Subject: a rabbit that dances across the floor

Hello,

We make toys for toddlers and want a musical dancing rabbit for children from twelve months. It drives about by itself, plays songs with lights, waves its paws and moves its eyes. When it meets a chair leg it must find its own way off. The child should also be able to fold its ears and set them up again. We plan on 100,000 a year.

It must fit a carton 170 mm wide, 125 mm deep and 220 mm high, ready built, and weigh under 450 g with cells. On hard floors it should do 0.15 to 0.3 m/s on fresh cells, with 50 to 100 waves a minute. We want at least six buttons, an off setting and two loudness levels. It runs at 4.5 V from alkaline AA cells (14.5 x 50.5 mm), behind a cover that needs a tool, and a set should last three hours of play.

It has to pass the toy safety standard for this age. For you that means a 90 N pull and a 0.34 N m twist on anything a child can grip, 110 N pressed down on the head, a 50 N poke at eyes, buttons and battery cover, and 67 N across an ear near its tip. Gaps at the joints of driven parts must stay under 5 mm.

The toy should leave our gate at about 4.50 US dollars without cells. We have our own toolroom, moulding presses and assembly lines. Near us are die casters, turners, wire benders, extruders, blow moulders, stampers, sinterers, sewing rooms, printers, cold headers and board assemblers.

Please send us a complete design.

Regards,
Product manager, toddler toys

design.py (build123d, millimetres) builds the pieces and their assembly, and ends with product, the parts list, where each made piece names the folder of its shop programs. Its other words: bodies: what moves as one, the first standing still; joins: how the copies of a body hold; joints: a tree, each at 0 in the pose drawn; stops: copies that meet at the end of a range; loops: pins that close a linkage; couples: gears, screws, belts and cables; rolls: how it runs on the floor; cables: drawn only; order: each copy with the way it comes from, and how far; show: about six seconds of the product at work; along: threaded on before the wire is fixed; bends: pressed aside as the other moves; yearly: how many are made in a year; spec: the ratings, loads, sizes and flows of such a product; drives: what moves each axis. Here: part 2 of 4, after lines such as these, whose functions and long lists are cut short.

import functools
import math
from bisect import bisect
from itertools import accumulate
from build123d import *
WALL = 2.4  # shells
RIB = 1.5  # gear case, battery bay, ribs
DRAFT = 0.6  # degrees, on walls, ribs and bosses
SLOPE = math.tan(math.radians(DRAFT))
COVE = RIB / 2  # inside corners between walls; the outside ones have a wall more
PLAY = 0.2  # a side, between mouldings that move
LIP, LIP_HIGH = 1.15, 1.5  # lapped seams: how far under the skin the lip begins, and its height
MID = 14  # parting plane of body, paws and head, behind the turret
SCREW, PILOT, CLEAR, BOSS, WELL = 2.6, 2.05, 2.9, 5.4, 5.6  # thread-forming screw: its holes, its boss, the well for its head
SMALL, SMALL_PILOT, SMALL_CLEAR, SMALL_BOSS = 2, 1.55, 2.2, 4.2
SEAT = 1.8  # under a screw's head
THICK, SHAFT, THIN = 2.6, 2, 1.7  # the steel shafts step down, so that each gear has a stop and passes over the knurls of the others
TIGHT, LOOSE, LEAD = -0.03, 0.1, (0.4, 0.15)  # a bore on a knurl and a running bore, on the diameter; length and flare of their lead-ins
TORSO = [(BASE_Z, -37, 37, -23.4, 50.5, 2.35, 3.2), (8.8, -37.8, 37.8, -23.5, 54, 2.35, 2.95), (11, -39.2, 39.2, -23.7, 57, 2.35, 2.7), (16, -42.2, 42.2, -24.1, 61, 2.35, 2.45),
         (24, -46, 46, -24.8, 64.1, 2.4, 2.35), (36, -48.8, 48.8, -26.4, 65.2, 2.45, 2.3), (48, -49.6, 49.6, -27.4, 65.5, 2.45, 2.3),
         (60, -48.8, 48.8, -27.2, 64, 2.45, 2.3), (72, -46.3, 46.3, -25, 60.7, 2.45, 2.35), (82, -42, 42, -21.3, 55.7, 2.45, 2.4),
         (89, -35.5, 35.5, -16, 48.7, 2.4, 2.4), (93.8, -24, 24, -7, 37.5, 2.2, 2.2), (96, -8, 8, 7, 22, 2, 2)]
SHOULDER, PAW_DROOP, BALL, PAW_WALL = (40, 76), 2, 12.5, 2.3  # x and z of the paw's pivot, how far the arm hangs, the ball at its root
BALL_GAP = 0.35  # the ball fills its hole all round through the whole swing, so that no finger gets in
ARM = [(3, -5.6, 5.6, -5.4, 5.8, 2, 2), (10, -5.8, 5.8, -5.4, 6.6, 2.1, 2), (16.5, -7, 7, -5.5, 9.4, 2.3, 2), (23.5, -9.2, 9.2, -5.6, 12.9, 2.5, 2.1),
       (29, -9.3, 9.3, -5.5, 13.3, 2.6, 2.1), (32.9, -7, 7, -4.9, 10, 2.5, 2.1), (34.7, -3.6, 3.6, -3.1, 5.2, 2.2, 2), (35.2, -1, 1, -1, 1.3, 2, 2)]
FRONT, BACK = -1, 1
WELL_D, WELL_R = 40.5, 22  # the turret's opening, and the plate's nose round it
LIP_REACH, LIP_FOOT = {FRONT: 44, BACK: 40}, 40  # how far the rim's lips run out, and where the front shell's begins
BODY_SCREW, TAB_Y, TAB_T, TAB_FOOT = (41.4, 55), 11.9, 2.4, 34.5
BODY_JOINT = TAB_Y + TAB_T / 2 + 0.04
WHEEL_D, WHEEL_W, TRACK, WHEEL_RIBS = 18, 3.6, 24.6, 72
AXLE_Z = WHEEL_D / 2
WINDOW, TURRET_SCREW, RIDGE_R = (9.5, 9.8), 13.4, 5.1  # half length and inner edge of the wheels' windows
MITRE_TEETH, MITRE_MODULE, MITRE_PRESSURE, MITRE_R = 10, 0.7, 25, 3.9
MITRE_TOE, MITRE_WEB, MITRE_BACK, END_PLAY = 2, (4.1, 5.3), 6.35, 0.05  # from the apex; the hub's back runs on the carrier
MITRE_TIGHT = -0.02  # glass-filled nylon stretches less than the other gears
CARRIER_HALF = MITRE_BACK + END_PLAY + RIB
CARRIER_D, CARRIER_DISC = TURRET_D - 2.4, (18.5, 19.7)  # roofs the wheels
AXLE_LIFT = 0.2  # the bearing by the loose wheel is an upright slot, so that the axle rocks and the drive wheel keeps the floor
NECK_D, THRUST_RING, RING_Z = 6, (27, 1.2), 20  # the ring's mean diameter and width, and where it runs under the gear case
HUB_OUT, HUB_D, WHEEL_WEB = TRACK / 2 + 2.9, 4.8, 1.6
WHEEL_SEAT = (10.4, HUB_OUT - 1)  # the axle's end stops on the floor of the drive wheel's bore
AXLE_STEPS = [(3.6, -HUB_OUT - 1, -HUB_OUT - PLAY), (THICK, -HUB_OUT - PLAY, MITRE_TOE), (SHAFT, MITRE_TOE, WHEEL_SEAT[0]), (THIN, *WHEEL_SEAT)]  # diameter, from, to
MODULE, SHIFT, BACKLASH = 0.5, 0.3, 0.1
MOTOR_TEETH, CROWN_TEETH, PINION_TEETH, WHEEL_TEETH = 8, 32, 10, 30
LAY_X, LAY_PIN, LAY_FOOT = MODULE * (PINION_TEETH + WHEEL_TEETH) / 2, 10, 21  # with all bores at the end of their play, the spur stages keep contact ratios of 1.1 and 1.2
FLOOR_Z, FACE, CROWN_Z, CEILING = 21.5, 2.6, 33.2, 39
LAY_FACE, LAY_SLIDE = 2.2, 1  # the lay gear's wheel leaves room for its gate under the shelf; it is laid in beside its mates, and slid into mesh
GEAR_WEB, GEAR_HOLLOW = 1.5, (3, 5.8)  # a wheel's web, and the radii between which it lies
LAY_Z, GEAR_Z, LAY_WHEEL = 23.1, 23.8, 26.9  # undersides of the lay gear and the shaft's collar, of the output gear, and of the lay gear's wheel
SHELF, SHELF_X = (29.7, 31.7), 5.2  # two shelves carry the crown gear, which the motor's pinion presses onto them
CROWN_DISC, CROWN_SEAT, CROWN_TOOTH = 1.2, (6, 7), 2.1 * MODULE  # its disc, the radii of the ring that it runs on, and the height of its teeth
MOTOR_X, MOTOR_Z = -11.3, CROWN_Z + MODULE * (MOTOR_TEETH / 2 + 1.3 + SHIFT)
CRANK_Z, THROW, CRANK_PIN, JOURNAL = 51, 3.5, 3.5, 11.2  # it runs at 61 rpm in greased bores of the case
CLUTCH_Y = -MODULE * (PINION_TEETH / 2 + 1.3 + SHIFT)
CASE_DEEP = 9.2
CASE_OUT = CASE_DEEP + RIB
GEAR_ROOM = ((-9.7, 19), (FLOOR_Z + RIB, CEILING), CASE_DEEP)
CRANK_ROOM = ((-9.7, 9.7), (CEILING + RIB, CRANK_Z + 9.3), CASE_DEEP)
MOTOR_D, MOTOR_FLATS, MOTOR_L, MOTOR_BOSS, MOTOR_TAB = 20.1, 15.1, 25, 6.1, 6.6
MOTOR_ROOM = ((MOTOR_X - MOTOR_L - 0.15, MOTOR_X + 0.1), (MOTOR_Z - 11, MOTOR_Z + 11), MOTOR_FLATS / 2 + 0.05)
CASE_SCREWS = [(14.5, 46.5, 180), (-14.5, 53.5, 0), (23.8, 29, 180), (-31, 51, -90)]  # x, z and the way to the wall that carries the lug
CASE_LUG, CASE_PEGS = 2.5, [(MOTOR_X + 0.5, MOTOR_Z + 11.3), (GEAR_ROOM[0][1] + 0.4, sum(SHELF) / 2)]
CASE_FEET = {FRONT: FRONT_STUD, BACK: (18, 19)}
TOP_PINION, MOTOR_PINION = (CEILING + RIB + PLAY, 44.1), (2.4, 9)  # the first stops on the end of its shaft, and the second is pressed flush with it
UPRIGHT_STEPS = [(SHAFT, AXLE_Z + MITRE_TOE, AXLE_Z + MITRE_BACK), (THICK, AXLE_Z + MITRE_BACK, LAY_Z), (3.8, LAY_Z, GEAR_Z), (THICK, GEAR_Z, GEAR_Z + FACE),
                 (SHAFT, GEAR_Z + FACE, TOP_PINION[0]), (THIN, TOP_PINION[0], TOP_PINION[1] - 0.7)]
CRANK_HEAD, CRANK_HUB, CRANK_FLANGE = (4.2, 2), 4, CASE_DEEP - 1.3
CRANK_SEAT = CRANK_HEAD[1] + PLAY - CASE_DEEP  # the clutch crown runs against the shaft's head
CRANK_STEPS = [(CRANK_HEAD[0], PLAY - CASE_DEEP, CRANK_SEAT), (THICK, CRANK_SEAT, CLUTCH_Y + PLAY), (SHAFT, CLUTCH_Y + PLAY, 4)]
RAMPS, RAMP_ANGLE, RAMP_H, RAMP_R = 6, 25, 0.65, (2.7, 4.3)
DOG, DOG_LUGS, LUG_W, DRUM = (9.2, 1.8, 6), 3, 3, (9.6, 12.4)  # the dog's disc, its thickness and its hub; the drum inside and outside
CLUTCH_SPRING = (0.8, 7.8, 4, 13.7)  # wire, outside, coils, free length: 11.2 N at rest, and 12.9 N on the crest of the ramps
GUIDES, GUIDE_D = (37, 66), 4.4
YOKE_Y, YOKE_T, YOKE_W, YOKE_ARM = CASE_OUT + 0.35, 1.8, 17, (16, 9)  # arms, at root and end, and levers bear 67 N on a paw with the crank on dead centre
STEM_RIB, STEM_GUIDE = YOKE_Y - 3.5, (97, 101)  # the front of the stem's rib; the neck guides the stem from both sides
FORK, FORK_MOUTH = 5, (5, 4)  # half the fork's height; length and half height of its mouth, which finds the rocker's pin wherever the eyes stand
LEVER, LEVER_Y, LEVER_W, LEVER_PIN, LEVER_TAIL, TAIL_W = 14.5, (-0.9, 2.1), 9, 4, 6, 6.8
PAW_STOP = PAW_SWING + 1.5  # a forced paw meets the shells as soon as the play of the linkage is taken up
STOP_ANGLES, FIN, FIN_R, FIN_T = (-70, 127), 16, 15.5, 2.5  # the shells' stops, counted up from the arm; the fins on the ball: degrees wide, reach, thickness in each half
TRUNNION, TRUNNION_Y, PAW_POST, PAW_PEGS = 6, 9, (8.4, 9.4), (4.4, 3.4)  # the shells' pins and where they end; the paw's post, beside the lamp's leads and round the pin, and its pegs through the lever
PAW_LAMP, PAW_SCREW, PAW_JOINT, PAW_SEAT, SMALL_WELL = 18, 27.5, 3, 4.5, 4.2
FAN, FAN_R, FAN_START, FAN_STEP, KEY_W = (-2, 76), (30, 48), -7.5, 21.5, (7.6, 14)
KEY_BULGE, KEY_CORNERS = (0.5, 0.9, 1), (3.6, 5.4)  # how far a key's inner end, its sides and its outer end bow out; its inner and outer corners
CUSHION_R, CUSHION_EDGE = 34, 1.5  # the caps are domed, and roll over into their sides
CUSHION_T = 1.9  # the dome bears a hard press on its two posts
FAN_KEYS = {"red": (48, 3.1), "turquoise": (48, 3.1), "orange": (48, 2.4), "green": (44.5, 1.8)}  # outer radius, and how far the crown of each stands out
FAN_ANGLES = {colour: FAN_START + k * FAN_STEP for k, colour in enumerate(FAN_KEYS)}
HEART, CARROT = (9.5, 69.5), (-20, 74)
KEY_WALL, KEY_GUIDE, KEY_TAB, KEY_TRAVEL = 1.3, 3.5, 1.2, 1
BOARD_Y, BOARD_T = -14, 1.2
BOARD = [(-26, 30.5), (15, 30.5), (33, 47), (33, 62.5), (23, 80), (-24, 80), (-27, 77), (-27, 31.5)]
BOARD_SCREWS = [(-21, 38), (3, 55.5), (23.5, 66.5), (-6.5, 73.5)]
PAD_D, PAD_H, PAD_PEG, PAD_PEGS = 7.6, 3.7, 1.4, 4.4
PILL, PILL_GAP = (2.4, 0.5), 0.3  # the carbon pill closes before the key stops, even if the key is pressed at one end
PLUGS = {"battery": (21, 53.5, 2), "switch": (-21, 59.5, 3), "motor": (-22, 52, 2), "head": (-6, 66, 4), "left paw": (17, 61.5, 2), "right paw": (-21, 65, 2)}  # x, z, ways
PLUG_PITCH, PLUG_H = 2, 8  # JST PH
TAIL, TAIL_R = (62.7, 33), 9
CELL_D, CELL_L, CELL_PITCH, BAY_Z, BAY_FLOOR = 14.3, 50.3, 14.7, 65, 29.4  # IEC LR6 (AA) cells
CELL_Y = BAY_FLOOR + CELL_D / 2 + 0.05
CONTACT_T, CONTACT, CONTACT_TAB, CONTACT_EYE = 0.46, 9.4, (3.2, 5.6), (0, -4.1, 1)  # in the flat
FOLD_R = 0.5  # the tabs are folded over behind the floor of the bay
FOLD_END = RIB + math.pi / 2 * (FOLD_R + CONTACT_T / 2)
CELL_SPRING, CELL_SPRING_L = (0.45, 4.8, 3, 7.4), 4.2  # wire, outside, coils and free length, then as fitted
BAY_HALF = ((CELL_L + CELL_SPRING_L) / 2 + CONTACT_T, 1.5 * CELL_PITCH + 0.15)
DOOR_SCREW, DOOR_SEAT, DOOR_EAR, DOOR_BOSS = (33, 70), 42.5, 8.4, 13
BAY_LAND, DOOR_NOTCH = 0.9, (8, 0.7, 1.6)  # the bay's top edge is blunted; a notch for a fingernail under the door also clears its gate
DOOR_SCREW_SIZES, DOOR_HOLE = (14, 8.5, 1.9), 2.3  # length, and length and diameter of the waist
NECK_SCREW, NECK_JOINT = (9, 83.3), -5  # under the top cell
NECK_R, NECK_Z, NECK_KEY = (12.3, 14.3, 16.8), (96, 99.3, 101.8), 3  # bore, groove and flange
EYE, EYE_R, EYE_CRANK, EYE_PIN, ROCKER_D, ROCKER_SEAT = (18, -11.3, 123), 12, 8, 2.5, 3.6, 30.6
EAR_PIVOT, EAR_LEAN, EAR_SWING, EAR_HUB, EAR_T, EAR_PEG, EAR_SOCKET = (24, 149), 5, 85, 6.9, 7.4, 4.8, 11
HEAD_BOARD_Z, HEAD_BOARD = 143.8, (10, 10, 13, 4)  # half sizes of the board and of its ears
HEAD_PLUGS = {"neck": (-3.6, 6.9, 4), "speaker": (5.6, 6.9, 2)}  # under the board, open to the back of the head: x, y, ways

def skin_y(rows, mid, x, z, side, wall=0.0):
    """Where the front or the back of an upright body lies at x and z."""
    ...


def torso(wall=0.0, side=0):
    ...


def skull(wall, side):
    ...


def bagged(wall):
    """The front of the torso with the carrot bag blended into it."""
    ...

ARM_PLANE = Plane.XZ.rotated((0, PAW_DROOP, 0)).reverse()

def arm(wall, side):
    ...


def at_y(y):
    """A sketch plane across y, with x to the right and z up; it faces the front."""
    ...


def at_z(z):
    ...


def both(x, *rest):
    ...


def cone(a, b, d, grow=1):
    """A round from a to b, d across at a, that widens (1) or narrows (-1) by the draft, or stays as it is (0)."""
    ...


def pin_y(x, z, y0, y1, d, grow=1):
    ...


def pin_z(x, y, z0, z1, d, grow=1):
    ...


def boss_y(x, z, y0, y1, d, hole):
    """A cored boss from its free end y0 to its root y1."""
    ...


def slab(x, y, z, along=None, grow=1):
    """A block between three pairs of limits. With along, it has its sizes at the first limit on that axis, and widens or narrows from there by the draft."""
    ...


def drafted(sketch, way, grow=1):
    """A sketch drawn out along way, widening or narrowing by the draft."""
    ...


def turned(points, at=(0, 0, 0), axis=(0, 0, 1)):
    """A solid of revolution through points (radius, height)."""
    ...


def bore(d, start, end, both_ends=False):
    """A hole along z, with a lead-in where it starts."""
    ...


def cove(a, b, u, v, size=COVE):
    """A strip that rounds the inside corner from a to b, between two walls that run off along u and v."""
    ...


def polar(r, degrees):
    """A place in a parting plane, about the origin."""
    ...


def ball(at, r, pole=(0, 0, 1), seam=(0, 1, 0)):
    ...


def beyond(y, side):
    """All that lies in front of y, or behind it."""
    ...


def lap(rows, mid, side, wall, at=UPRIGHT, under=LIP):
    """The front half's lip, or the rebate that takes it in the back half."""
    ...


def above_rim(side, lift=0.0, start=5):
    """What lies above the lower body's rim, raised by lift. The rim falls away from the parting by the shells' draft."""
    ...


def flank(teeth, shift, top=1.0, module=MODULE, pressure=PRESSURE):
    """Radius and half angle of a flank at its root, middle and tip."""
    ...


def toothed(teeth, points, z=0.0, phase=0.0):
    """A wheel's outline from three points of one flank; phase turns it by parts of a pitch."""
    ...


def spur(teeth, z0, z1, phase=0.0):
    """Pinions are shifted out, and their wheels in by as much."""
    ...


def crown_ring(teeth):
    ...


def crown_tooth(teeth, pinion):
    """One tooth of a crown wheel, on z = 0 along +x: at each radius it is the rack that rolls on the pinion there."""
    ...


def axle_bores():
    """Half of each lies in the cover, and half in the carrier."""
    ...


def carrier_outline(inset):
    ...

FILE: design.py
def make_turret_carrier():
    """A disc with the thrust ring and the neck on top, and the box for the mitre gears below."""
    (under, over), neck_top = CARRIER_DISC, FLOOR_Z - PLAY
    with BuildPart() as carrier:
        extrude(carrier_outline(0), under - AXLE_Z, taper=-DRAFT)
        hollow = extrude(carrier_outline(RIB), under - AXLE_Z, taper=DRAFT, mode=Mode.PRIVATE).solid()
        add(hollow.fillet(COVE, hollow.faces().sort_by(Axis.Z)[-1].edges()), mode=Mode.SUBTRACT)
        add([pin_z(0, 0, under, over, CARRIER_D, 0), pin_z(0, 0, AXLE_Z + MITRE_BACK + END_PLAY, neck_top, NECK_D, 0)])
        for way in (-1, 1):
            root = way * (CARRIER_HALF + SLOPE * (under - AXLE_Z - COVE) - 0.01)
            add(cove((-TURRET_SCREW, root, under), (TURRET_SCREW, root, under), (0, way, 0), (0, 0, -1)))
        chamfer(carrier.edges().sort_by(Axis.Z)[-1], 0.3)
        with BuildSketch(at_z(over)):
            Circle((THRUST_RING[0] + THRUST_RING[1]) / 2)
            Circle((THRUST_RING[0] - THRUST_RING[1]) / 2, mode=Mode.SUBTRACT)
        extrude(amount=RING_Z - over)
        for x, y in both(TURRET_SCREW, 0):
            add(pin_z(x, y, AXLE_Z, under + 0.5, SMALL_BOSS + 0.6))
            add(pin_z(x, y, AXLE_Z, under - 0.5, SMALL_PILOT, -1), mode=Mode.SUBTRACT)
        add([*axle_bores(), bore(THICK + LOOSE, neck_top, AXLE_Z + 3)], mode=Mode.SUBTRACT)
        with BuildSketch(Plane.XZ):
            with Locations((0, AXLE_Z)):
                SlotCenterToCenter(2 * AXLE_LIFT, THICK + LOOSE, rotation=90)
        extrude(amount=CARRIER_D / 2, mode=Mode.SUBTRACT)
    return carrier.part


def drive_wheel(*holes):
    """Its axis is z, with +z outboard."""
    with BuildPart() as wheel:
        with BuildSketch(at_z(-WHEEL_W / 2)):
            steps = [(0, 0), (0.5, 0), (0.75, 0.25)]  # ribbed tread
            Polygon(*[Vector(WHEEL_D / 2 - deep, 0).rotate(Axis.Z, (k + at) * 360 / WHEEL_RIBS) for k in range(WHEEL_RIBS) for at, deep in steps], align=None)
        extrude(amount=WHEEL_W)
        for way in (-1, 1):
            add(pin_z(0, 0, way * WHEEL_WEB / 2, way * WHEEL_W, WHEEL_D - 3.4, 0), mode=Mode.SUBTRACT)
            add(turned([(WHEEL_D / 2 + dr, way * (WHEEL_W / 2 + dz)) for dr, dz in ((-0.7, 0.2), (0.2, -0.7), (0.2, 0.2))]), mode=Mode.SUBTRACT)  # edge of the tread
        for end in (CARRIER_HALF + PLAY, HUB_OUT):
            add(pin_z(0, 0, end - TRACK / 2, 0, HUB_D))
        with Locations((0, 0, -TRACK / 2)):
            add(holes, mode=Mode.SUBTRACT)
    return wheel.part


def make_drive_wheel():
    start, end = WHEEL_SEAT
    return drive_wheel(bore(SHAFT + 0.04, CARRIER_HALF + PLAY, start), bore(THIN + TIGHT, start, end))


def make_loose_wheel():
    return drive_wheel(bore(THICK + LOOSE, HUB_OUT, CARRIER_HALF + PLAY))


def pin_profile(steps):
    """Square shoulders, a cone down to the thin end, and a chamfer at either end."""
    tip, points = 0.2, []
    for d, start, end in steps:
        points += [(d / 2, start + (SHAFT - THIN) * (d == THIN)), (d / 2, end)]
    (r0, z0), *between, (r1, z1) = points
    return [(0, z0), (r0 - tip, z0), (r0, z0 + tip), *between, (r1, z1 - tip), (r1 - tip, z1), (0, z1)]


def headed_pin(steps):
    with BuildPart() as pin:
        add(turned(pin_profile(steps)))
    return pin.part


def make_drive_axle():
    return headed_pin(AXLE_STEPS)


def make_upright_shaft():
    return headed_pin(UPRIGHT_STEPS)


def make_crank_shaft():
    return headed_pin(CRANK_STEPS)


def make_mitre_gear():
    """The apex of its cones is the origin, and its hub points to +z."""
    virtual, sections = MITRE_TEETH * math.sqrt(2), []
    cone_l, points = MITRE_MODULE * virtual / 2, flank(virtual, 0, 1, MITRE_MODULE, math.radians(MITRE_PRESSURE))
    for z in (MITRE_TOE, MITRE_WEB[1]):  # the teeth of the back cone, seen from the apex
        sections.append(toothed(MITRE_TEETH, [(z * math.tan(math.pi / 4 + math.atan(r / cone_l - 1)), a * math.sqrt(2)) for r, a in points], z))
    with BuildPart() as gear:
        add([Solid.make_loft(sections, ruled=True), pin_z(0, 0, *MITRE_WEB, 2 * MITRE_R + 1, 0)])
        Cylinder(MITRE_R, 20, mode=Mode.INTERSECT)
        add(pin_z(0, 0, MITRE_WEB[1], MITRE_BACK, 4.4, 0))
        add(bore(SHAFT + MITRE_TIGHT, MITRE_TOE, MITRE_BACK, True), mode=Mode.SUBTRACT)
    return gear.part


# ---------------------------------------------------------------- gearbox
def make_motor_pinion():
    """z is measured from the motor's front. The teeth are chamfered at the end that slides into mesh."""
    end, root = MOTOR_PINION[1], flank(MOTOR_TEETH, SHIFT)[0][0] + 0.2
    with BuildPart() as pinion:
        add(spur(MOTOR_TEETH, *MOTOR_PINION))
        add([bore(SHAFT + TIGHT, *MOTOR_PINION), turned([(root, end), (root + 1, end - 1), (root + 1, end)])], mode=Mode.SUBTRACT)
    return pinion.part


def make_crown_gear():
    """Idles on the upright shaft; z = 0 is the root of its crown teeth."""
    foot, top, seat = LAY_WHEEL - CROWN_Z, CEILING - CROWN_Z - PLAY, SHELF[1] + END_PLAY - CROWN_Z
    with BuildPart() as gear:
        Cylinder(crown_ring(CROWN_TEETH)[1] + 0.15, CROWN_DISC, align=(Align.CENTER, Align.CENTER, Align.MAX))
        with PolarLocations(0, CROWN_TEETH, 180 / CROWN_TEETH):
            add(crown_tooth(CROWN_TEETH, MOTOR_TEETH))
        add(spur(PINION_TEETH, foot, -CROWN_DISC))
        add(pin_z(0, 0, top, 0, 3.8))
        add(turned([(CROWN_SEAT[0], seat), (CROWN_SEAT[1], seat), (CROWN_SEAT[1], -1), (CROWN_SEAT[0], -1)]))
        add(bore(SHAFT + LOOSE, foot, top), mode=Mode.SUBTRACT)
    return gear.part


def gear_hollow(under, top):
    """Cores a wheel out to its web, on which it is gated."""
    (hub, rim), web = GEAR_HOLLOW, under + GEAR_WEB
    return turned([(hub, web), (rim, web), (rim + 0.1, top), (hub - 0.1, top)])


def make_lay_gear():
    wheel = LAY_WHEEL - LAY_Z
    with BuildPart() as gear:
        add(spur(PINION_TEETH, 0, wheel))
        add(spur(WHEEL_TEETH, wheel, wheel + LAY_FACE, 0.5))
        add([gear_hollow(wheel, wheel + LAY_FACE), bore(SHAFT + LOOSE, 0, wheel + LAY_FACE)], mode=Mode.SUBTRACT)
    return gear.part


def make_output_gear():
    """Sits on the collar of the upright shaft."""
    with BuildPart() as gear:
        add(spur(WHEEL_TEETH, 0, FACE, 0.5))
        add([gear_hollow(0, FACE), bore(THICK + TIGHT, 0, FACE)], mode=Mode.SUBTRACT)
    return gear.part


def make_top_pinion():
    with BuildPart() as pinion:
        add(spur(PINION_TEETH, 0, TOP_PINION[1] - TOP_PINION[0]))
        add(bore(THIN + TIGHT, 0, UPRIGHT_STEPS[-1][2] - TOP_PINION[0]), mode=Mode.SUBTRACT)
    return pinion.part


def ramp(grow=0.0):
    """One tooth of the clutch, on z = 0 along +x. Its flanks run toward the axis, and rise by RAMP_ANGLE at their middle."""
    run, sections = 1 / math.tan(math.radians(RAMP_ANGLE)), []
    for r in (RAMP_R[0] - 4 * grow, RAMP_R[1] + 8 * grow):
        half = lambda z: (0.2 + (RAMP_H + grow / 2 - z) * run) * r / (sum(RAMP_R) / 2)
        sections.append(Wire.make_polygon([(r, way * half(z), z) for way, z in ((-1, -0.01), (1, -0.01), (1, RAMP_H + grow), (-1, RAMP_H + grow))]))
    return Solid.make_loft(sections, ruled=True)


def make_clutch_crown():
    """Runs loose on the crank shaft; z = 0 is the root of its teeth."""
    with BuildPart() as gear:
        Cylinder(crown_ring(WHEEL_TEETH)[1] + 0.15, 1.3, align=(Align.CENTER, Align.CENTER, Align.MAX))
        with PolarLocations(0, WHEEL_TEETH):
            add(crown_tooth(WHEEL_TEETH, PINION_TEETH))
        with PolarLocations(0, RAMPS):
            add(ramp())
        add(pin_z(0, 0, CRANK_SEAT - CLUTCH_Y, -1, 5.6, 0))
        add(bore(THICK + LOOSE, CRANK_SEAT - CLUTCH_Y, 0), mode=Mode.SUBTRACT)
    return gear.part


def make_clutch_dog():
    top = DOG[1] + 2.8
    with BuildPart() as dog:
        with BuildSketch():
            Circle(DOG[0] / 2)
            with PolarLocations(0, DOG_LUGS, 180 / RAMPS):
                Rectangle(DRUM[1] / 2, LUG_W, align=(Align.MIN, Align.CENTER))
            Circle(DRUM[1] / 2, mode=Mode.INTERSECT)
        extrude(amount=DOG[1])
        add(pin_z(0, 0, 1, top, DOG[2], 0))
        with PolarLocations(0, RAMPS):
            add(ramp(0.05), mode=Mode.SUBTRACT)
        add(bore(CRANK_HUB + PLAY, top, 0), mode=Mode.SUBTRACT)
    return dog.part


def make_crank():
    """z is measured from the gear case's parting. Its hub stops on the shaft's shoulder, and its drum takes the dog's lugs."""
    (_, start, end), mouth = CRANK_STEPS[-1], CLUTCH_Y + 0.4
    with BuildPart() as crank:
        add(pin_z(0, 0, mouth, CRANK_FLANGE, DRUM[1]) - pin_z(0, 0, mouth, CRANK_FLANGE, DRUM[0], -1))
        half, deep = (LUG_W + PLAY) / 2, CLUTCH_Y + DOG[1] + RAMP_H + 0.5
        slot = [(half + 0.3, mouth), (half, mouth + 0.3), (half, deep)]
        with PolarLocations(0, DOG_LUGS, 180 / RAMPS):
            add(Solid.extrude(Face(Wire.make_polygon([(3, y, z) for y, z in slot + [(-y, z) for y, z in slot[::-1]]])), Vector(5, 0, 0)), mode=Mode.SUBTRACT)
        add(pin_z(0, 0, start, CRANK_FLANGE, CRANK_HUB - 0.1))
        add(pin_z(0, 0, CRANK_FLANGE, CASE_DEEP - 0.25, JOURNAL + 2.2, 0))
        add(pin_z(0, 0, CRANK_FLANGE, YOKE_Y - PLAY, JOURNAL, 0))
        add(pin_z(THROW, 0, CASE_DEEP, YOKE_Y + YOKE_T + 0.6, CRANK_PIN, 0))
        chamfer(crank.edges().sort_by(Axis.Z)[-1], 0.4)
        add([bore(SHAFT + TIGHT, start, end + 0.5), pin_z(0, 0, end, CASE_DEEP, SHAFT - 0.1, -1)], mode=Mode.SUBTRACT)
    return crank.part


def case_room(room, side, wall=0.0):
    """With wall, the outside of a room. The front half's cradle is open at the rear: the motor slides in along its axis, and the back half's wall shuts it in."""
    (x0, x1), (z0, z1), deep = room
    x0 -= (room == MOTOR_ROOM and side == FRONT and wall < RIB) * 2 * RIB
    block = slab((x0 - wall, x1 + wall), (0, side * (deep + wall)), (z0 - wall, z1 + wall), "y", -1)
    return (block & cone((-50, -0.2 * side, MOTOR_Z), (0, -0.2 * side, MOTOR_Z), MOTOR_D + 0.4 + 2 * wall, 0)).solid() if room == MOTOR_ROOM else block


def off_parting(edges):
    return [edge for edge in edges if abs(edge.center().Y) > 0.01]


def case_outside(side):
    """The walls round the gears and the crank, with round edges, and the motor's cradle."""
    tower, cradle = case_room(GEAR_ROOM, side, RIB) + case_room(CRANK_ROOM, side, RIB), case_room(MOTOR_ROOM, side, RIB)
    tower = tower.fillet(COVE + RIB, [edge for edge in off_parting(tower.edges()) if edge.center().Z > FLOOR_Z + 1])
    return [tower, cradle.fillet(COVE + RIB, off_parting(cradle.faces().sort_by(Axis.X)[0].edges())) if side == BACK else cradle]


def case_inside(side):
    """The three rooms, with round corners, and with the shelves standing in the first."""
    shelves = [slab((way * SHELF_X, wall + way * 0.5), (0, side * (CASE_DEEP + 0.5)), SHELF, "y") for way, wall in zip((-1, 1), GEAR_ROOM[0])]
    gears, crank, motor = (case_room(room, side) for room in (GEAR_ROOM, CRANK_ROOM, MOTOR_ROOM))
    gears -= shelves
    corners = [edge for edge in off_parting(gears.edges()) if not (abs(abs(edge.center().X) - SHELF_X) < 0.2 and abs(edge.center().Y) < CASE_DEEP - 1)]
    ends = [edge for k in (0, -1) for edge in off_parting(motor.faces().sort_by(Axis.X)[k].edges())]
    return [gears.fillet(COVE, corners), crank.fillet(COVE, off_parting(crank.edges())), motor.fillet(COVE, ends)]


def case_bores(side):
    """Half of each lies in either half of the case. In the front half the lay pin's seat is a slot, along which the gear is slid into mesh."""
    rear, pin = MOTOR_ROOM[0][0], (LAY_FOOT - 0.02, LAY_FOOT + LAY_PIN + 0.05)
    bores = [pin_z(0, 0, CARRIER_DISC[1], FLOOR_Z, NECK_D + PLAY, 0), pin_z(0, 0, FLOOR_Z - 1, GEAR_Z, THICK + LOOSE, 0), pin_z(0, 0, CEILING - 1, CEILING + RIB + 1, SHAFT + LOOSE, 0),
             MOTOR * bore(MOTOR_BOSS + LOOSE, 0, 3)]
    if side == FRONT:
        return [*bores, pin_z(LAY_X, 0, *pin, SHAFT, 0) + slab((LAY_X, LAY_X + LAY_SLIDE), (-SHAFT / 2, SHAFT / 2), pin) + pin_z(LAY_X + LAY_SLIDE, 0, *pin, SHAFT, 0)]
    return [*bores, pin_z(LAY_X, 0, *pin, SHAFT, 0), *[cone((rear + 1, 0, MOTOR_Z + z), (rear - 3, 0, MOTOR_Z + z), d, 0) for z, d in ((0, MOTOR_BOSS + LOOSE), *both(MOTOR_TAB, 3))]]


def case_half(side):
    foot_x, foot_y = CASE_FEET[side]
    with BuildPart() as case:
        with BuildSketch(at_z(FLOOR_Z - 1)) as flange:  # roofs the turret's well, and carries two forked feet
            Polygon(*both(WELL_R + 3.4, 0), *both(foot_x + 3.6, foot_y + 3.2 * side)[::-1], align=None)
            fillet(flange.vertices().group_by(Axis.Y)[0 if side == FRONT else -1], 3)
            Circle(WELL_R - 0.4)
            for x, y in both(foot_x, foot_y):
                with Locations((x, y)):
                    Circle(CLEAR / 2, mode=Mode.SUBTRACT)
                Polygon((x - CLEAR / 2, y), (x + CLEAR / 2, y), (x + CLEAR / 2 + 0.1, y + 6 * side), (x - CLEAR / 2 - 0.1, y + 6 * side), align=None, mode=Mode.SUBTRACT)
        extrude(amount=4, dir=(0, 0, 1))
        add(slab((-30, 30), (0, 24 * side), (FLOOR_Z, FLOOR_Z + 1.8), "y", -1), mode=Mode.INTERSECT)
        add(case_outside(side))
        root = [edge for edge in case.edges() if FLOOR_Z + 1.5 < edge.center().Z < FLOOR_Z + 1.9 and GEAR_ROOM[0][0] < edge.center().X < WELL_R - 1 and 1 < side * edge.center().Y < CASE_OUT + 0.1]
        add([cove(edge @ 0, edge @ 1, (1, 0, 0) if abs((edge % 0).Y) > 0.9 else (0, side, 0), (0, 0, 1)) for edge in root if edge.geom_type == GeomType.LINE])
        half, reach = NECK_D / 2 + 1.6, THRUST_RING[0] / 2 + 1.5  # a bearing for the turret's neck, and a cross of bars for its ring; the wider one holds the lay pin
        add([slab((-wide, wide), (0, long * side), (RING_Z, FLOOR_Z + 1), "y", -1) for wide, long in ((half, half), (reach, 2.3), (0.9, reach))])
        for x, z, turn in CASE_SCREWS:
            with BuildSketch(at_y(0)):
                with Locations(Location((x, z, 0), turn)):
                    Circle(BOSS / 2)
                    Rectangle(6, BOSS - 1.6 * (side == FRONT), align=(Align.MIN, Align.CENTER))
            extrude(amount=7 if side == FRONT else -CASE_LUG, taper=DRAFT)
            add(pin_y(x, z, 0, -7, PILOT, -1) if side == FRONT else pin_y(x, z, 0, CASE_LUG, CLEAR, 0), mode=Mode.SUBTRACT)
        add(case_inside(side), mode=Mode.SUBTRACT)
        if side == FRONT:
            add(boss_y(0, CRANK_Z, CRANK_SEAT - END_PLAY, -CASE_DEEP, CRANK_HEAD[0] + 3, CRANK_HEAD[0] + 0.25))
        else:
            add(pin_y(0, CRANK_Z, CASE_DEEP, CASE_OUT, JOURNAL + 0.3, 0), mode=Mode.SUBTRACT)
            add(pin_y(0, GUIDES[0], CASE_DEEP - 2.5, CASE_DEEP, 3.9, 0))
            add(pin_y(0, GUIDES[1], 0, YOKE_Y - 0.1, 6.6, -1))
            add(slab((-1.5, 1.5), (0, CASE_OUT), (CRANK_ROOM[1][1] + 1, GUIDES[1] - 2), "y", -1))
            add(pin_y(0, GUIDES[0], CASE_DEEP, YOKE_Y - 0.1, 6.4, 0))
            for z in GUIDES:  # posts that guide the slider
                add(pin_y(0, z, YOKE_Y - 0.2, YOKE_Y + YOKE_T + 0.15, GUIDE_D, 0))
                add(pin_y(0, z, YOKE_Y + YOKE_T + 0.15, 0, SMALL_PILOT, -1), mode=Mode.SUBTRACT)
        add(case_bores(side), mode=Mode.SUBTRACT)
        for x, z in CASE_PEGS:
            add(pin_y(x, z, 0, -1.5, 1.3, 0) if side == BACK else pin_y(x, z, 0, -1.9, 1.4, 0), mode=Mode.ADD if side == BACK else Mode.SUBTRACT)
    return case.part


def make_gear_case_front():
    return case_half(FRONT)


def make_gear_case_back():
    return case_half(BACK)


def make_slider_and_eye_rod():
    """A Scotch yoke with an arm for each paw, and a stem that ends in a fork for the eyes."""
    pin_x, run, back = SHOULDER[0] - LEVER, 2 * THROW + 0.6, YOKE_Y + YOKE_T
    with BuildPart() as slider:
        with BuildSketch(at_y(back)):
            with Locations((0, sum(GUIDES) / 2)):
                SlotOverall(GUIDES[1] - GUIDES[0] + run + 10, YOKE_W, rotation=90)
            top = SHOULDER[1] - 1
            Polygon(*both(YOKE_W / 2, top - YOKE_ARM[0]), (pin_x, top - YOKE_ARM[1]), *both(pin_x, top)[::-1], (-pin_x, top - YOKE_ARM[1]), align=None)
            with Locations(*both(pin_x, SHOULDER[1] - 3.2)):
                RectangleRounded(9.6, 14.6, 3.5)
            with Locations((0, GUIDES[1])):
                Rectangle(6, EYE[2] + FORK + 0.1 - GUIDES[1], align=(Align.CENTER, Align.MIN))
            with Locations(*[(0, z) for z in GUIDES]):
                SlotOverall(run + GUIDE_D, GUIDE_D + 0.3, rotation=90, mode=Mode.SUBTRACT)
            with Locations((0, CRANK_Z)):
                SlotOverall(run + CRANK_PIN, CRANK_PIN + 0.25, mode=Mode.SUBTRACT)
            with Locations(*both(pin_x + PLAY, SHOULDER[1])):
                SlotOverall(LEVER_PIN + 1.4, LEVER_PIN + 0.25, mode=Mode.SUBTRACT)
        extrude(amount=YOKE_T)
        add(slab((-0.7, 0.7), (back - 0.5, STEM_RIB), (SHOULDER[1] - 2, EYE[2]), "y", -1))  # stiffens the stem
        root, throat, half = EYE[1] + EYE_CRANK + 2.2, EYE[1] + EYE_CRANK - 4.7, EYE_PIN / 2 + 0.1
        add(slab((-1.45, 1.45), (back - 0.5, throat - FORK_MOUTH[0]), (EYE[2] - FORK, EYE[2] + FORK), "y", -1))
        side = [(root, half), (throat, half + 0.05), (throat - FORK_MOUTH[0], FORK_MOUTH[1])]
        with BuildSketch(Plane.YZ):
            Polygon(*[(y, EYE[2] + z) for y, z in side], *[(y, EYE[2] - z) for y, z in side[::-1]], align=None)
        extrude(amount=3, both=True, mode=Mode.SUBTRACT)
    return slider.part


# ---------------------------------------------------------------- paws, drawn as the left one about its pivot
def make_paw_lever():
    """Lies on the paw's two pegs, and its pin rides in the slider."""
    with BuildPart() as lever:
        with BuildSketch(at_y(LEVER_Y[1])):
            with Locations((-(LEVER - 1) / 2, 0)):
                SlotCenterToCenter(LEVER - 1, LEVER_W)
            with Locations((LEVER_TAIL / 2, 0)):
                SlotCenterToCenter(LEVER_TAIL, TAIL_W)
            Circle(LEVER_W / 2 + 0.7)
            for x, d in zip((0, LEVER_TAIL), PAW_PEGS):
                with Locations((x, 0)):
                    Circle(d / 2 + 0.05, mode=Mode.SUBTRACT)
        extrude(amount=LEVER_Y[1] - LEVER_Y[0])
        add(pin_y(-LEVER, 0, 0, YOKE_Y - MID - 0.8, LEVER_PIN, 0))
        chamfer(lever.edges().sort_by(Axis.Y)[0], 0.6)
    return lever.part


def paw_body(wall, side):
    return ball((0, 0, 0), BALL - wall, (0, 0, 1), (0, -side, 0)) + arm(wall, side)


def fin_angles():
    """From the face that meets a stop to the back of the fin: the lower one, then the upper."""
    return [(stop + way * PAW_STOP, stop + way * (PAW_STOP + FIN)) for stop, way in zip(STOP_ANGLES, (-1, 1))]


def sector(angles, inner, outer):
    return Face(Wire.make_polygon([polar(inner, angles[0]), polar(outer, angles[0]), polar(outer, angles[1]), polar(inner, angles[1])]))


def paw_opening(side):
    """Inside the body the ball is open between its fins, for the lever, the slider and the lamp's wires."""
    (_, low), (_, high) = fin_angles()
    middle, near = (low + 360 + high) / 2, PAW_POST[1] / 2 + 1
    outline = Face(Wire.make_polygon([polar(near, high), polar(20, high), polar(30, middle), polar(20, low), polar(near, low), polar(near + 0.6, middle)]))
    outline = outline.moved(Pos(0, -0.1 * side, 0))
    return Solid.extrude_taper(outline if outline.normal_at().Y * side > 0 else -outline, Vector(0, (BALL + 1) * side, 0), DRAFT)

def paw_screws():
    """One on the pivot, through the lever, and one in the hand."""
    return [(0, 0), (PAW_SCREW * ARM_PLANE.x_dir.X, PAW_SCREW * ARM_PLANE.x_dir.Z)]


def paw_wells(side, grow=0.0):
    """The socket for the shell's pin, with a lead-in, and in the back half the well for the screw in the hand."""
    r = (TRUNNION + PLAY + grow) / 2
    socket = turned([(0, PAW_SEAT), (r - 0.04, PAW_SEAT), (r + 0.04, BALL - 0.9), (r + 0.9, BALL), (r + 0.95, BALL + 1), (0, BALL + 1)], axis=(0, side, 0))
    return [socket] + [pin_y(*paw_screws()[1], PAW_SEAT, 20, SMALL_WELL + grow)] * (side == BACK)


def lamp_seat():
    return turned([(0, -3), (1.55, -3), (1.55, -0.05), (2, -0.05), (2, 1.05), (1.55, 1.05), (1.55, 4), (0, 4)], ARM_PLANE.x_dir * PAW_LAMP, ARM_PLANE.x_dir)


def paw_half(side):
    face, hand = LEVER_Y[side == BACK], paw_screws()[1]
    with BuildPart() as paw:
        add(slab((PAW_LAMP - 0.9, PAW_LAMP + 1.9), (0, 15 * side), (-3.2, 3.2), "y").rotate(Axis.Y, PAW_DROOP))  # holds the lamp by its flange
        add([pin_y(0, 0, face, side * BALL, PAW_POST[0]), pin_y(0, 0, side * PAW_SEAT, side * BALL, PAW_POST[1]), pin_y(LEVER_TAIL, 0, face, side * BALL, PAW_PEGS[1] + 2.6)])
        add(pin_y(*hand, 0, -BALL, SMALL_BOSS + 0.06) if side == FRONT else pin_y(*hand, PAW_JOINT, 20, SMALL_WELL + 2.4))
        add(paw_body(0.8, side), mode=Mode.INTERSECT)
        add(paw_body(0, side) - paw_body(PAW_WALL, side))
        add(beyond(0, -side), mode=Mode.SUBTRACT)
        add([Solid.extrude(sector((stop, back + math.copysign(2, back)), BALL - 1, FIN_R), Vector(0, side * FIN_T, 0)) for stop, back in fin_angles()])
        add([paw_opening(side), slab((-20, -PAW_POST[0]), LEVER_Y, (-LEVER_W / 2 - 0.1, LEVER_W / 2 + 0.1))], mode=Mode.SUBTRACT)
        wrist = slab((BALL + 1 - (side == BACK) * PLAY, 50), (-5, 5), (-30, 30))
        add((lap(ARM, 0, side, PAW_WALL + 0.07, ARM_PLANE) & wrist).solids(), mode=Mode.ADD if side == FRONT else Mode.SUBTRACT)
        if side == FRONT:  # pegs through the lever, into the other half
            pegs = [pin_y(x, 0, top, face - 0.5, d, 0) for x, top, d in zip((0, LEVER_TAIL), (PAW_JOINT - 0.1, PAW_JOINT + 1.4), PAW_PEGS)]
            add([*(peg.chamfer(0.3, None, peg.edges().sort_by(Axis.Y)[-1:]) for peg in pegs), pin_y(*hand, PAW_JOINT, 0, SMALL_BOSS)])
            add([pin_y(x, z, PAW_JOINT, 0.1 - PAW_SEAT if x else -PAW_SEAT, SMALL_PILOT + 0.1, -1) for x, z in paw_screws()], mode=Mode.SUBTRACT)
            add(pin_y(LEVER_TAIL, 0, PAW_JOINT + 1.4, -7.5, 1.4, -1), mode=Mode.SUBTRACT)
        else:
            add([pin_y(0, 0, 0, PAW_JOINT, PAW_PEGS[0] + 0.1, 0), pin_y(LEVER_TAIL, 0, face, PAW_JOINT + 4, PAW_PEGS[1] + 0.12, -1)], mode=Mode.SUBTRACT)
            add([pin_y(x, z, 0, PAW_SEAT, SMALL_CLEAR, 0) for x, z in paw_screws()], mode=Mode.SUBTRACT)
        add([*paw_wells(side), lamp_seat()], mode=Mode.SUBTRACT)
    return paw.part


def make_left_paw_front():
    return paw_half(FRONT)


def make_left_paw_back():
    return paw_half(BACK)


def make_right_paw_front():
    return mirror(paw_half(FRONT), Plane.YZ)


def make_right_paw_back():
    return mirror(paw_half(BACK), Plane.YZ)


# ---------------------------------------------------------------- keys
def fan_point(colour, r):
    a = math.radians(FAN_ANGLES[colour])
    return FAN[0] + r * math.sin(a), FAN[1] - r * math.cos(a)


KEYS = {**{colour: (fan_point(colour, (FAN_R[0] + out) / 2), fan_point(colour, FAN_R[0] + KEY_WALL), proud) for colour, (out, proud) in FAN_KEYS.items()},
        "heart": (HEART, (HEART[0] + 6.6, HEART[1] + 2.5), 1.2), "carrot": (CARROT, (CARROT[0], CARROT[1] + 5.5), 3.2)}  # middle, place of its stop, how far it stands out
KEY_ROOT = BOARD_Y + 4  # the keys' outlines hold here, and narrow toward the front


def petal(colour, grow, longer):
    """A belly key's outline: four bowed edges and round corners, wider at the outside of the fan."""
    (head, flank_bow, foot), spread = KEY_BULGE, (KEY_W[1] - KEY_W[0]) / 2 / (FAN_R[1] - FAN_R[0])
    inner, outer = FAN_R[0] + head - grow - longer, FAN_KEYS[colour][0] - foot + grow + longer
    half = lambda r: KEY_W[0] / 2 + (min(max(r, FAN_R[0]), FAN_KEYS[colour][0]) - FAN_R[0]) * spread + grow
    corners = [*both(half(outer), -outer), *both(half(inner), -inner)[::-1]]
    with BuildSketch() as outline:
        with BuildLine():
            for a, b, bow in zip(corners, corners[1:] + corners[:1], (foot, flank_bow, head, flank_bow)):
                SagittaArc(a, b, -bow)
        make_face()
        fillet(outline.vertices().group_by(Axis.Y)[-1], KEY_CORNERS[0] + grow)
        fillet(outline.vertices().group_by(Axis.Y)[0], KEY_CORNERS[1] + grow)
    return outline.sketch.moved(Location((*FAN, 0), FAN_ANGLES[colour]))


def key_outline(name, grow=0.0, longer=0.0):
    """Seen from the front; grow widens it all round, and longer adds the tabs that keep it in."""
    with BuildSketch(at_y(KEY_ROOT)) as outline:
        if name in FAN_ANGLES:
            add(petal(name, grow, longer))
        elif name == "heart":
            grow += longer
            with Locations(Location((HEART[0], HEART[1] - 0.8, 0), 45)):
                RectangleRounded(9.4 + 2 * grow, 9.4 + 2 * grow, 2 + grow)
            for way in (-1, 1):
                with Locations(Location((HEART[0] + way * 2.2, HEART[1] + 1.4, 0), way * 45)):
                    SlotCenterToCenter(3.2, 9.4 + 2 * grow)
        else:
            grow += longer
            with Locations(CARROT):
                Polygon(*both(3.6 + grow, -5.2 - grow), *both(5.6 + grow, 5 + grow)[::-1], align=None)
            fillet(outline.vertices(), 2.6 + grow)
    return outline.sketch


def key_plane(name, behind):
    """Parallel to the belly at that key, and so far behind it."""
    x, z = KEYS[name][0]
    belly = lambda dx, dz: skin_y(TORSO, MID, x + dx, z + dz, FRONT)
    return Plane((x, belly(0, 0) + behind, z), z_dir=((belly(4, 0) - belly(-4, 0)) / 8, -1, (belly(0, 4) - belly(0, -4)) / 8))


def key_block(name, front, back, grow=0.0, longer=0.0, widen=-1):
    """A key's outline between two planes parallel to the belly."""
    if name in FAN_KEYS:
        block = Solid.make_loft([key_outline(name, grow + widen * SLOPE * out, longer).wire().translate((0, -out, 0)) for out in (0, 30)], ruled=True)
    else:
        block = drafted(key_outline(name, grow, longer), (0, -30, 0), widen)
    if name == "carrot" and grow >= 0 and not longer:  # leaves
        block = block.fuse(*[pin_y(CARROT[0] + x, CARROT[1] + z, KEY_ROOT, KEY_ROOT - 30, 4.6 + 2 * grow, widen) for x, z in ((0, 6), *both(2.6, 4.8))])
    block = block.split(key_plane(name, front), Keep.BOTTOM)
    return block.split(key_plane(name, back), Keep.TOP) if back else block


def key_window(name):
    """With the seat on which the key's tabs rest."""
    return [key_block(name, -3, KEY_GUIDE + KEY_TAB + KEY_TRAVEL + PLAY, 0.25), key_block(name, KEY_GUIDE, KEY_GUIDE + 4.5, 0.3, 1.4)]


def cushion(name, under=0.0):
    """The ball that domes a belly key's face, or so far under it the hollow."""
    crown = key_plane(name, -KEYS[name][2])
    return ball(crown.origin - crown.z_dir * CUSHION_R, CUSHION_R - under, crown.x_dir, -crown.z_dir)


def key(name):
    (x, z), stop, proud = KEYS[name]
    with BuildPart() as cap:
        if name in FAN_KEYS:
            add(key_block(name, -proud - 1, KEY_GUIDE + KEY_TAB) & cushion(name))
            fillet(cap.faces().filter_by(GeomType.SPHERE).edges(), CUSHION_EDGE)
            hollow = key_block(name, -proud, None, -KEY_WALL) & cushion(name, CUSHION_T)
        else:
            add(key_block(name, -proud, KEY_GUIDE + KEY_TAB))
            fillet(cap.faces().sort_by(Axis((0, 0, 0), key_plane(name, 0).z_dir))[-1].edges(), 0.7 if name == "carrot" else 1.1)
            hollow = key_block(name, RIB - proud, None, -KEY_WALL)
        add(key_block(name, KEY_GUIDE, KEY_GUIDE + KEY_TAB, longer=1.4))
        add(hollow, mode=Mode.SUBTRACT)
        if name == "carrot":
            add(beyond(BOARD_Y - 2.4, BACK), mode=Mode.SUBTRACT)
        leg = slab((-0.85, 0.85), (BOARD_Y - KEY_TRAVEL, -40), (-0.85, 0.85), "y")
        posts = [pin_y(x, z, BOARD_Y - PAD_H, -40, 3.2), Pos(stop[0], 0, stop[1]) * Rot(0, -FAN_ANGLES.get(name, 0), 0) * leg]  # one presses the pad, and one stops on the board
        add([post & cushion(name, 1.2) if name in FAN_KEYS else post.split(key_plane(name, 1.2 - proud), Keep.BOTTOM) for post in posts])
    return cap.part


def make_red_key():
    return key("red")


def make_turquoise_key():
    return key("turquoise")


def make_orange_key():
    return key("orange")


def make_green_key():
    return key("green")


def make_heart_key():
    return key("heart")


def make_carrot_key():
    return key("carrot")


def make_key_pad():
    """A silicone dome on z = 0, moulded onto the carbon pill that bridges the board's comb."""
    with BuildPart() as pad:
        add(turned([(2.7, 0), (PAD_D / 2, 0), (PAD_D / 2, 0.8), (3.1, 0.8), (2, 2.5), (1.9, PAD_H), (0, PAD_H), (0, PILL_GAP + PILL[1]), (PILL[0] / 2, PILL_GAP + PILL[1]), (1.3, 2.2), (1.5, 2.2), (2.6, 0.5)]))
        for x, y in both(PAD_PEGS, 0):
            add([pin_z(x, y, 0, 0.8, 2.8, 0), pin_z(x, y, 0, -BOARD_T - 0.4, PAD_PEG + 0.08, 0)])
        Box(1, PAD_D + 1, 0.4, mode=Mode.SUBTRACT)  # lets the air out
    return pad.part


def pad_turn(name):
    """The pads' pegs stand one above the other, but for the carrot's."""
    return 0 if name == "carrot" else 90


def pad_holes(name):
    x, z = KEYS[name][0]
    return [(x, z + step) if pad_turn(name) else (x + step, z) for step in (-PAD_PEGS, PAD_PEGS)]


def plug_pins(name):
    x, z, ways = {**PLUGS, **HEAD_PLUGS}[name]
    return [(x + (k - (ways - 1) / 2) * PLUG_PITCH, z) for k in range(ways)]


def make_main_board():
    """Its top faces the keys; x and y are the product's x and z."""
    with BuildPart() as board:
        with BuildSketch():
            Polygon(*BOARD, align=None)
            with Locations(*BOARD_SCREWS):
                Circle(SMALL_CLEAR / 2, mode=Mode.SUBTRACT)
            with Locations(*[hole for name in KEYS for hole in pad_holes(name)]):
                Circle(PAD_PEG / 2, mode=Mode.SUBTRACT)
            with Locations(*[pin for name in PLUGS for pin in plug_pins(name)]):
                Circle(0.375, mode=Mode.SUBTRACT)
        extrude(amount=BOARD_T)
    return board.part


def make_head_board():
    with BuildPart() as board:
        with BuildSketch() as outline:
            Rectangle(2 * HEAD_BOARD[0], 2 * HEAD_BOARD[1])
            Rectangle(2 * HEAD_BOARD[2], 2 * HEAD_BOARD[3])
            fillet([v for v in outline.vertices() if abs(v.X) < HEAD_BOARD[2] and abs(v.Y) < HEAD_BOARD[1]], 0.5)
            with Locations(*both(PAD_PEGS, 0)):
                Circle(PAD_PEG / 2, mode=Mode.SUBTRACT)
            with Locations(*[pin for name in HEAD_PLUGS for pin in plug_pins(name)]):
                Circle(0.375, mode=Mode.SUBTRACT)
        extrude(amount=BOARD_T)
    return board.part


# ---------------------------------------------------------------- body shells
def neck(wall=0.0):
    bore, groove, flange = NECK_R
    low, high, top = NECK_Z
    if wall:
        return pin_z(0, MID, low - 6, top + 2, 2 * bore, 0)
    return turned([(0, low - 1.8), (flange + 0.7, low - 1.8), (flange + 0.7, low - 0.1), (groove, low + 0.15), (groove, high), (flange, high + 0.25), (flange, top - 0.2), (bore - 1, top), (0, top)], (0, MID, 0))


def arm_hole(x, z):
    return ball((x, MID, z), BALL + BALL_GAP, (0, 0, 1), (-math.copysign(1, x), 0, 0))


def paw_stops(side):
    """Pads inside the wall, below and above the left arm hole."""
    pads = [sector((stop, stop + way * 14), BALL + BALL_GAP + PLAY, FIN_R + 1).moved(Pos(SHOULDER[0], MID, SHOULDER[1])) for stop, way in zip(STOP_ANGLES, (1, -1))]
    return [Solid.extrude_taper(pad if pad.normal_at().Y * side > 0 else -pad, Vector(0, 30 * side, 0), -DRAFT) for pad in pads]


def tail(wall=0.0):
    return ball((0, *TAIL), TAIL_R - wall, (0, 0, 1), (0, -1, 0))


@functools.cache
def body_form(wall, side):
    """The solid front with its carrot bag, or the back with its tail."""
    return bagged(wall) if side == FRONT else torso(wall, side) + tail(wall)


def body_shell(side, inside):
    """What both shells have: wall, neck, lapped seams, arm holes, the paws' pins and stops, and a guide for the stem."""
    with BuildPart() as shell:
        add([body_form(0, side), neck()])
        add(slab((-NECK_KEY / 2, NECK_KEY / 2), (MID + side * NECK_R[0], MID + side * (NECK_R[2] - 0.8)), (NECK_Z[0] - 0.5, NECK_Z[1] + 0.8), "y", -1))
        add(body_form(WALL, side) if side == FRONT else round_bay(), mode=Mode.SUBTRACT)
        add(beyond(MID, -side), mode=Mode.SUBTRACT)
        gaps = [pin_y(x, z, 0, 30, 2 * (FIN_R + 1.5 + (side == FRONT) * PLAY), 0) for x, z in (*both(*SHOULDER), (0, NECK_Z[0]))]  # the lap stops short of arms and neck
        flanks = slab((-60, 60), (0, 30), (LIP_FOOT if side == FRONT else 0, 100)).cut(*gaps)
        add((lap(TORSO, MID, side, WALL) & flanks).solids(), mode=Mode.ADD if side == FRONT else Mode.SUBTRACT)
        add(above_rim(side, 0.05), mode=Mode.INTERSECT)
        over_lip = slab((-LIP_REACH[side] - 0.4, LIP_REACH[side] + 0.4), (MID + 60 * side, MID), (0, 60), "y")
        add((torso(LIP) & over_lip).solid() - above_rim(side, LIP_HIGH + 0.3), mode=Mode.SUBTRACT)
        add([neck(WALL), *[arm_hole(x, z) for x, z in both(*SHOULDER)]], mode=Mode.SUBTRACT)
        roots = [pin_y(x, z, MID + side * (BALL - 0.5), MID + side * 40, TRUNNION + 0.04) for x, z in both(*SHOULDER)]
        stops = [pad for left in paw_stops(side) for pad in (left, left.mirror(Plane.YZ))]
        add([solid for part in (*roots, *stops, *inside) for solid in (part & body_form(1.3, side)).solids()])
        for x, z in both(*SHOULDER):  # the paws turn on these pins
            add(turned([(0, TRUNNION_Y), (TRUNNION / 2 - 0.6, TRUNNION_Y), (TRUNNION / 2, TRUNNION_Y + 0.8), (TRUNNION / 2, BALL + BALL_GAP), (0, BALL + BALL_GAP)], (x, MID, z), (0, side, 0)))
            add(pin_y(x, z, MID + side * TRUNNION_Y, skin_y(TORSO, MID, abs(x) + 1, z, side, RIB), 2, -1), mode=Mode.SUBTRACT)
        stem = STEM_RIB - PLAY if side == FRONT else YOKE_Y + YOKE_T + PLAY
        add(slab((-1, 1), (stem, MID + side * (NECK_R[0] + 0.8)), STEM_GUIDE, "y"))
    return shell.part


def make_front_shell():
    inside = [boss_y(x, z, TAB_Y - TAB_T / 2 - 0.04, -40, BOSS, PILOT) for x, z in both(*BODY_SCREW)]
    inside += [boss_y(x, z, NECK_JOINT, -40, BOSS, PILOT) for x, z in both(*NECK_SCREW)]
    inside += [boss_y(x, z, BOARD_Y, -40, SMALL_BOSS, SMALL_PILOT) for x, z in BOARD_SCREWS]
    inside += [key_block(name, -3, KEY_GUIDE, 1.5, widen=1) for name in KEYS]  # collars that guide the keys
    with BuildPart() as shell:
        add(body_shell(FRONT, inside))
        for name in KEYS:
            add(key_window(name), mode=Mode.SUBTRACT)
    return shell.part


def bay(grow=0.0):
    """The room for the cells, and the two pockets in which the door is screwed down."""
    room = slab((-BAY_HALF[0] - grow, BAY_HALF[0] + grow), (BAY_FLOOR - grow, 75), (BAY_Z - BAY_HALF[1] - grow, BAY_Z + BAY_HALF[1] + grow), "y")
    if grow >= 0:  # the contacts stand in the corners at the ends of the floor
        room = room.fillet(COVE + grow, [edge for edge in room.edges() if edge.center().Y < 74 and (grow or abs((edge % 0).Z) < 0.9)])
    with BuildSketch(at_y(DOOR_SEAT - 1.2 * max(grow, 0))) as pockets:
        with Locations((0, DOOR_SCREW[1])):
            SlotCenterToCenter(2 * DOOR_SCREW[0], DOOR_EAR + 2 * (PLAY + grow))
    return room + drafted(pockets.sketch, (0, 30, 0))


def round_bay():
    """The room inside the back shell, which leaves the bay's walls standing and rounds their roots."""
    walls = bay(RIB)
    room = (body_form(WALL, BACK) - walls).solid()
    return room.fillet(COVE, [edge for edge in room.faces().sort_by(SortBy.AREA)[-1].edges() if walls.distance_to(edge @ 0.5) < 0.01])


def bay_edges():
    """What is cut from the bay's top edge, where the back slopes away from it, and the notch in its lower edge."""
    top, (wide, high, deep) = BAY_Z + BAY_HALF[1] + SLOPE * (DOOR_SEAT - BAY_FLOOR), DOOR_NOTCH
    line = [Vector(x, skin_y(TORSO, MID, x, top + BAY_LAND, BACK), top - 1) for x in range(-30, 31, 5)]
    behind = [line[-1], line[-1] + Vector(0, 20, 0), line[0] + Vector(0, 20, 0), line[0]]
    land = Solid.extrude(Face(Wire([Edge.make_spline(line), *(Edge.make_line(p, q) for p, q in zip(behind, behind[1:]))])), Vector(0, 0, BAY_LAND + 2))
    back = skin_y(TORSO, MID, 0, BAY_Z - BAY_HALF[1], BACK)
    low = BAY_Z - BAY_HALF[1] - SLOPE * (back - BAY_FLOOR)
    return [(land & slab((-BAY_HALF[0], BAY_HALF[0]), (BAY_FLOOR, 75), (BAY_Z, 100), "y")).solid(), slab((-wide / 2, wide / 2), (back - deep, 75), (low - high, low + 1), "y")]


def cell_z(k):
    return BAY_Z + (k - 1) * CELL_PITCH


def screw_well(x, z, joint):
    return [pin_y(x, z, joint + SEAT, 70, WELL), pin_y(x, z, joint - 1, joint + SEAT, CLEAR, 0)]


def make_back_shell():
    joint = BODY_JOINT
    inside = [pin_y(x, z, joint + 1.2, 70, WELL + 2.6) for x, z in both(*BODY_SCREW)]
    with BuildPart() as shell:
        add(body_shell(BACK, inside))
        add([pin_y(x, z, joint, joint + 1.5, WELL + 2.5, 0) for x, z in both(*BODY_SCREW)])
        add([pin_y(x, z, NECK_JOINT, BAY_FLOOR - 1, WELL + 2.6) for x, z in both(*NECK_SCREW)])
        for x, z in both(*DOOR_SCREW):
            end, thread = DOOR_SEAT - DOOR_BOSS, DOOR_SEAT + SEAT - DOOR_SCREW_SIZES[1]
            add([pin_y(x, z, end, DOOR_SEAT - 1, BOSS), slab((x * 0.87, x * 0.95), (end, DOOR_SEAT - 1), (z - 1, z + 1), "y")])
            add([pin_y(x, z, thread, end, PILOT, -1), pin_y(x, z, thread, DOOR_SEAT, CLEAR)], mode=Mode.SUBTRACT)
        add(bay(), mode=Mode.SUBTRACT)
        for way, up in ((-1, -1), (-1, 1), (1, -1), (1, 1)):  # the door's corners rest on these
            x, z = way * BAY_HALF[0], BAY_Z + up * BAY_HALF[1]
            add((slab((x - way * 1.2, x + way), (BAY_FLOOR - 0.5, 70), (z - up * 2.3, z + up), "y", -1) & torso(WALL + 0.1, BACK)).solid())
        add(bay_edges(), mode=Mode.SUBTRACT)
        for x in (-17, 17):  # cradles
            cradle = slab((x - 0.6, x + 0.6), (BAY_FLOOR + 4, BAY_FLOOR - 0.5), (BAY_Z - BAY_HALF[1] - 0.5, BAY_Z + BAY_HALF[1] + 0.5), "y")
            add(cradle.cut(*[cone((-30, CELL_Y - 0.1, cell_z(k)), (30, CELL_Y - 0.1, cell_z(k)), CELL_D + 0.25, 0) for k in range(3)]).solids())
        for x, z in both(*BODY_SCREW):
            add(screw_well(x, z, joint), mode=Mode.SUBTRACT)
        for x, z in both(*NECK_SCREW):
            add([pin_y(x, z, NECK_JOINT + SEAT, BAY_FLOOR + 0.5, WELL), pin_y(x, z, NECK_JOINT, NECK_JOINT + SEAT, CLEAR, 0)], mode=Mode.SUBTRACT)
        for way in (-1, 1):  # slots for the contacts' tabs
            for k in range(3):
                add(slab((way * BAY_HALF[0], way * (BAY_HALF[0] - CONTACT_T - 0.15)), (BAY_FLOOR - RIB, BAY_FLOOR), (cell_z(k) - CONTACT_TAB[0] / 2 - 0.1, cell_z(k) + CONTACT_TAB[0] / 2 + 0.1)), mode=Mode.SUBTRACT)
    return shell.part


def make_battery_door():
    with BuildPart() as door:
        for x in (-17, 17):  # ribs keep the cells down
            add(slab((x - 0.55, x + 0.55), (CELL_Y + CELL_D / 2 + 0.15, 70), (cell_z(0) - 4, cell_z(2) + 3), "y"))
        add([pin_y(x, z, DOOR_SEAT, 70, DOOR_EAR - PLAY) for x, z in both(*DOOR_SCREW)])
        add(torso(1.3, BACK), mode=Mode.INTERSECT)
        add((torso(0, BACK) - torso(WALL, BACK)) & bay(-PLAY))
        for x, z in both(*DOOR_SCREW):
            add([pin_y(x, z, DOOR_SEAT + SEAT, 70, WELL - 0.3), pin_y(x, z, DOOR_SEAT, DOOR_SEAT + SEAT, DOOR_HOLE, 0)], mode=Mode.SUBTRACT)
    return door.part


def tab_places(cells):
    return [(k - (cells - 1) / 2) * CELL_PITCH for k in range(cells)]


def contact_outline(cells):
    """In the flat: x along the row of cells, and y up from the bay's floor."""
    half, tab, high = (CONTACT + (cells - 1) * CELL_PITCH) / 2, CONTACT_TAB[0] / 2, CELL_Y - BAY_FLOOR + CONTACT / 2
    tabs = [(x + dx, y, r) for x in tab_places(cells) for dx, y, r in ((-tab, 0, 0), (-tab, -CONTACT_TAB[1], 0.8), (tab, -CONTACT_TAB[1], 0.8), (tab, 0, 0))]
    return [(-half, 0, 0.5), *tabs, (half, 0, 0.5), (half, high, 2), (-half, high, 2)]


def contact_blank(cells):
    corners = contact_outline(cells)
    with BuildPart() as plate:
        with BuildSketch() as outline:
            Polygon(*[corner[:2] for corner in corners], align=None)
            for x, y, r in corners:
                if r:
                    fillet(outline.vertices().sort_by_distance((x, y, 0))[0], r)
            if cells == 1:  # takes the lead
                with Locations(CONTACT_EYE[:2]):
                    Circle(CONTACT_EYE[2] / 2, mode=Mode.SUBTRACT)
        extrude(amount=CONTACT_T)
    return plate.part


def contact(cells):
    blank, fold = contact_blank(cells), Axis((0, -RIB, CONTACT_T + FOLD_R), (-1, 0, 0))
    with BuildPart() as plate:
        add(blank & beyond(-RIB, BACK))
        with BuildSketch(at_y(-RIB)):
            with Locations(*[(x, CONTACT_T / 2) for x in tab_places(cells)]):
                Rectangle(CONTACT_TAB[0], CONTACT_T)
        revolve(axis=fold, revolution_arc=90)
        add([flap.translate((0, FOLD_END - RIB, 0)).rotate(fold, 90) for flap in (blank & beyond(-FOLD_END, FRONT)).solids()])
    return plate.part


def make_end_contact():
    return contact(1)


def make_bridge_contact():
    return contact(2)


def spring(wire, outside, long):
    with BuildPart() as coil:
        with BuildSketch():
            Circle(outside / 2)
            Circle(outside / 2 - wire, mode=Mode.SUBTRACT)
        extrude(amount=long)
    return coil.part


def make_cell_spring():
    return spring(*CELL_SPRING[:2], CELL_SPRING_L)


CLUTCH_SPRING_L = CRANK_FLANGE - CLUTCH_Y - DOG[1]


def make_clutch_spring():
    return spring(*CLUTCH_SPRING[:2], CLUTCH_SPRING_L)


# ---------------------------------------------------------------- head
@functools.cache
def head_form(wall, side):
    """The solid half of the head with the sockets of the ears."""
    return skull(wall, side).fuse(*[ball((x, MID, z), EAR_SOCKET - wall, (0, 0, 1), (0, -side, 0)) for x, z in both(*EAR_PIVOT)])
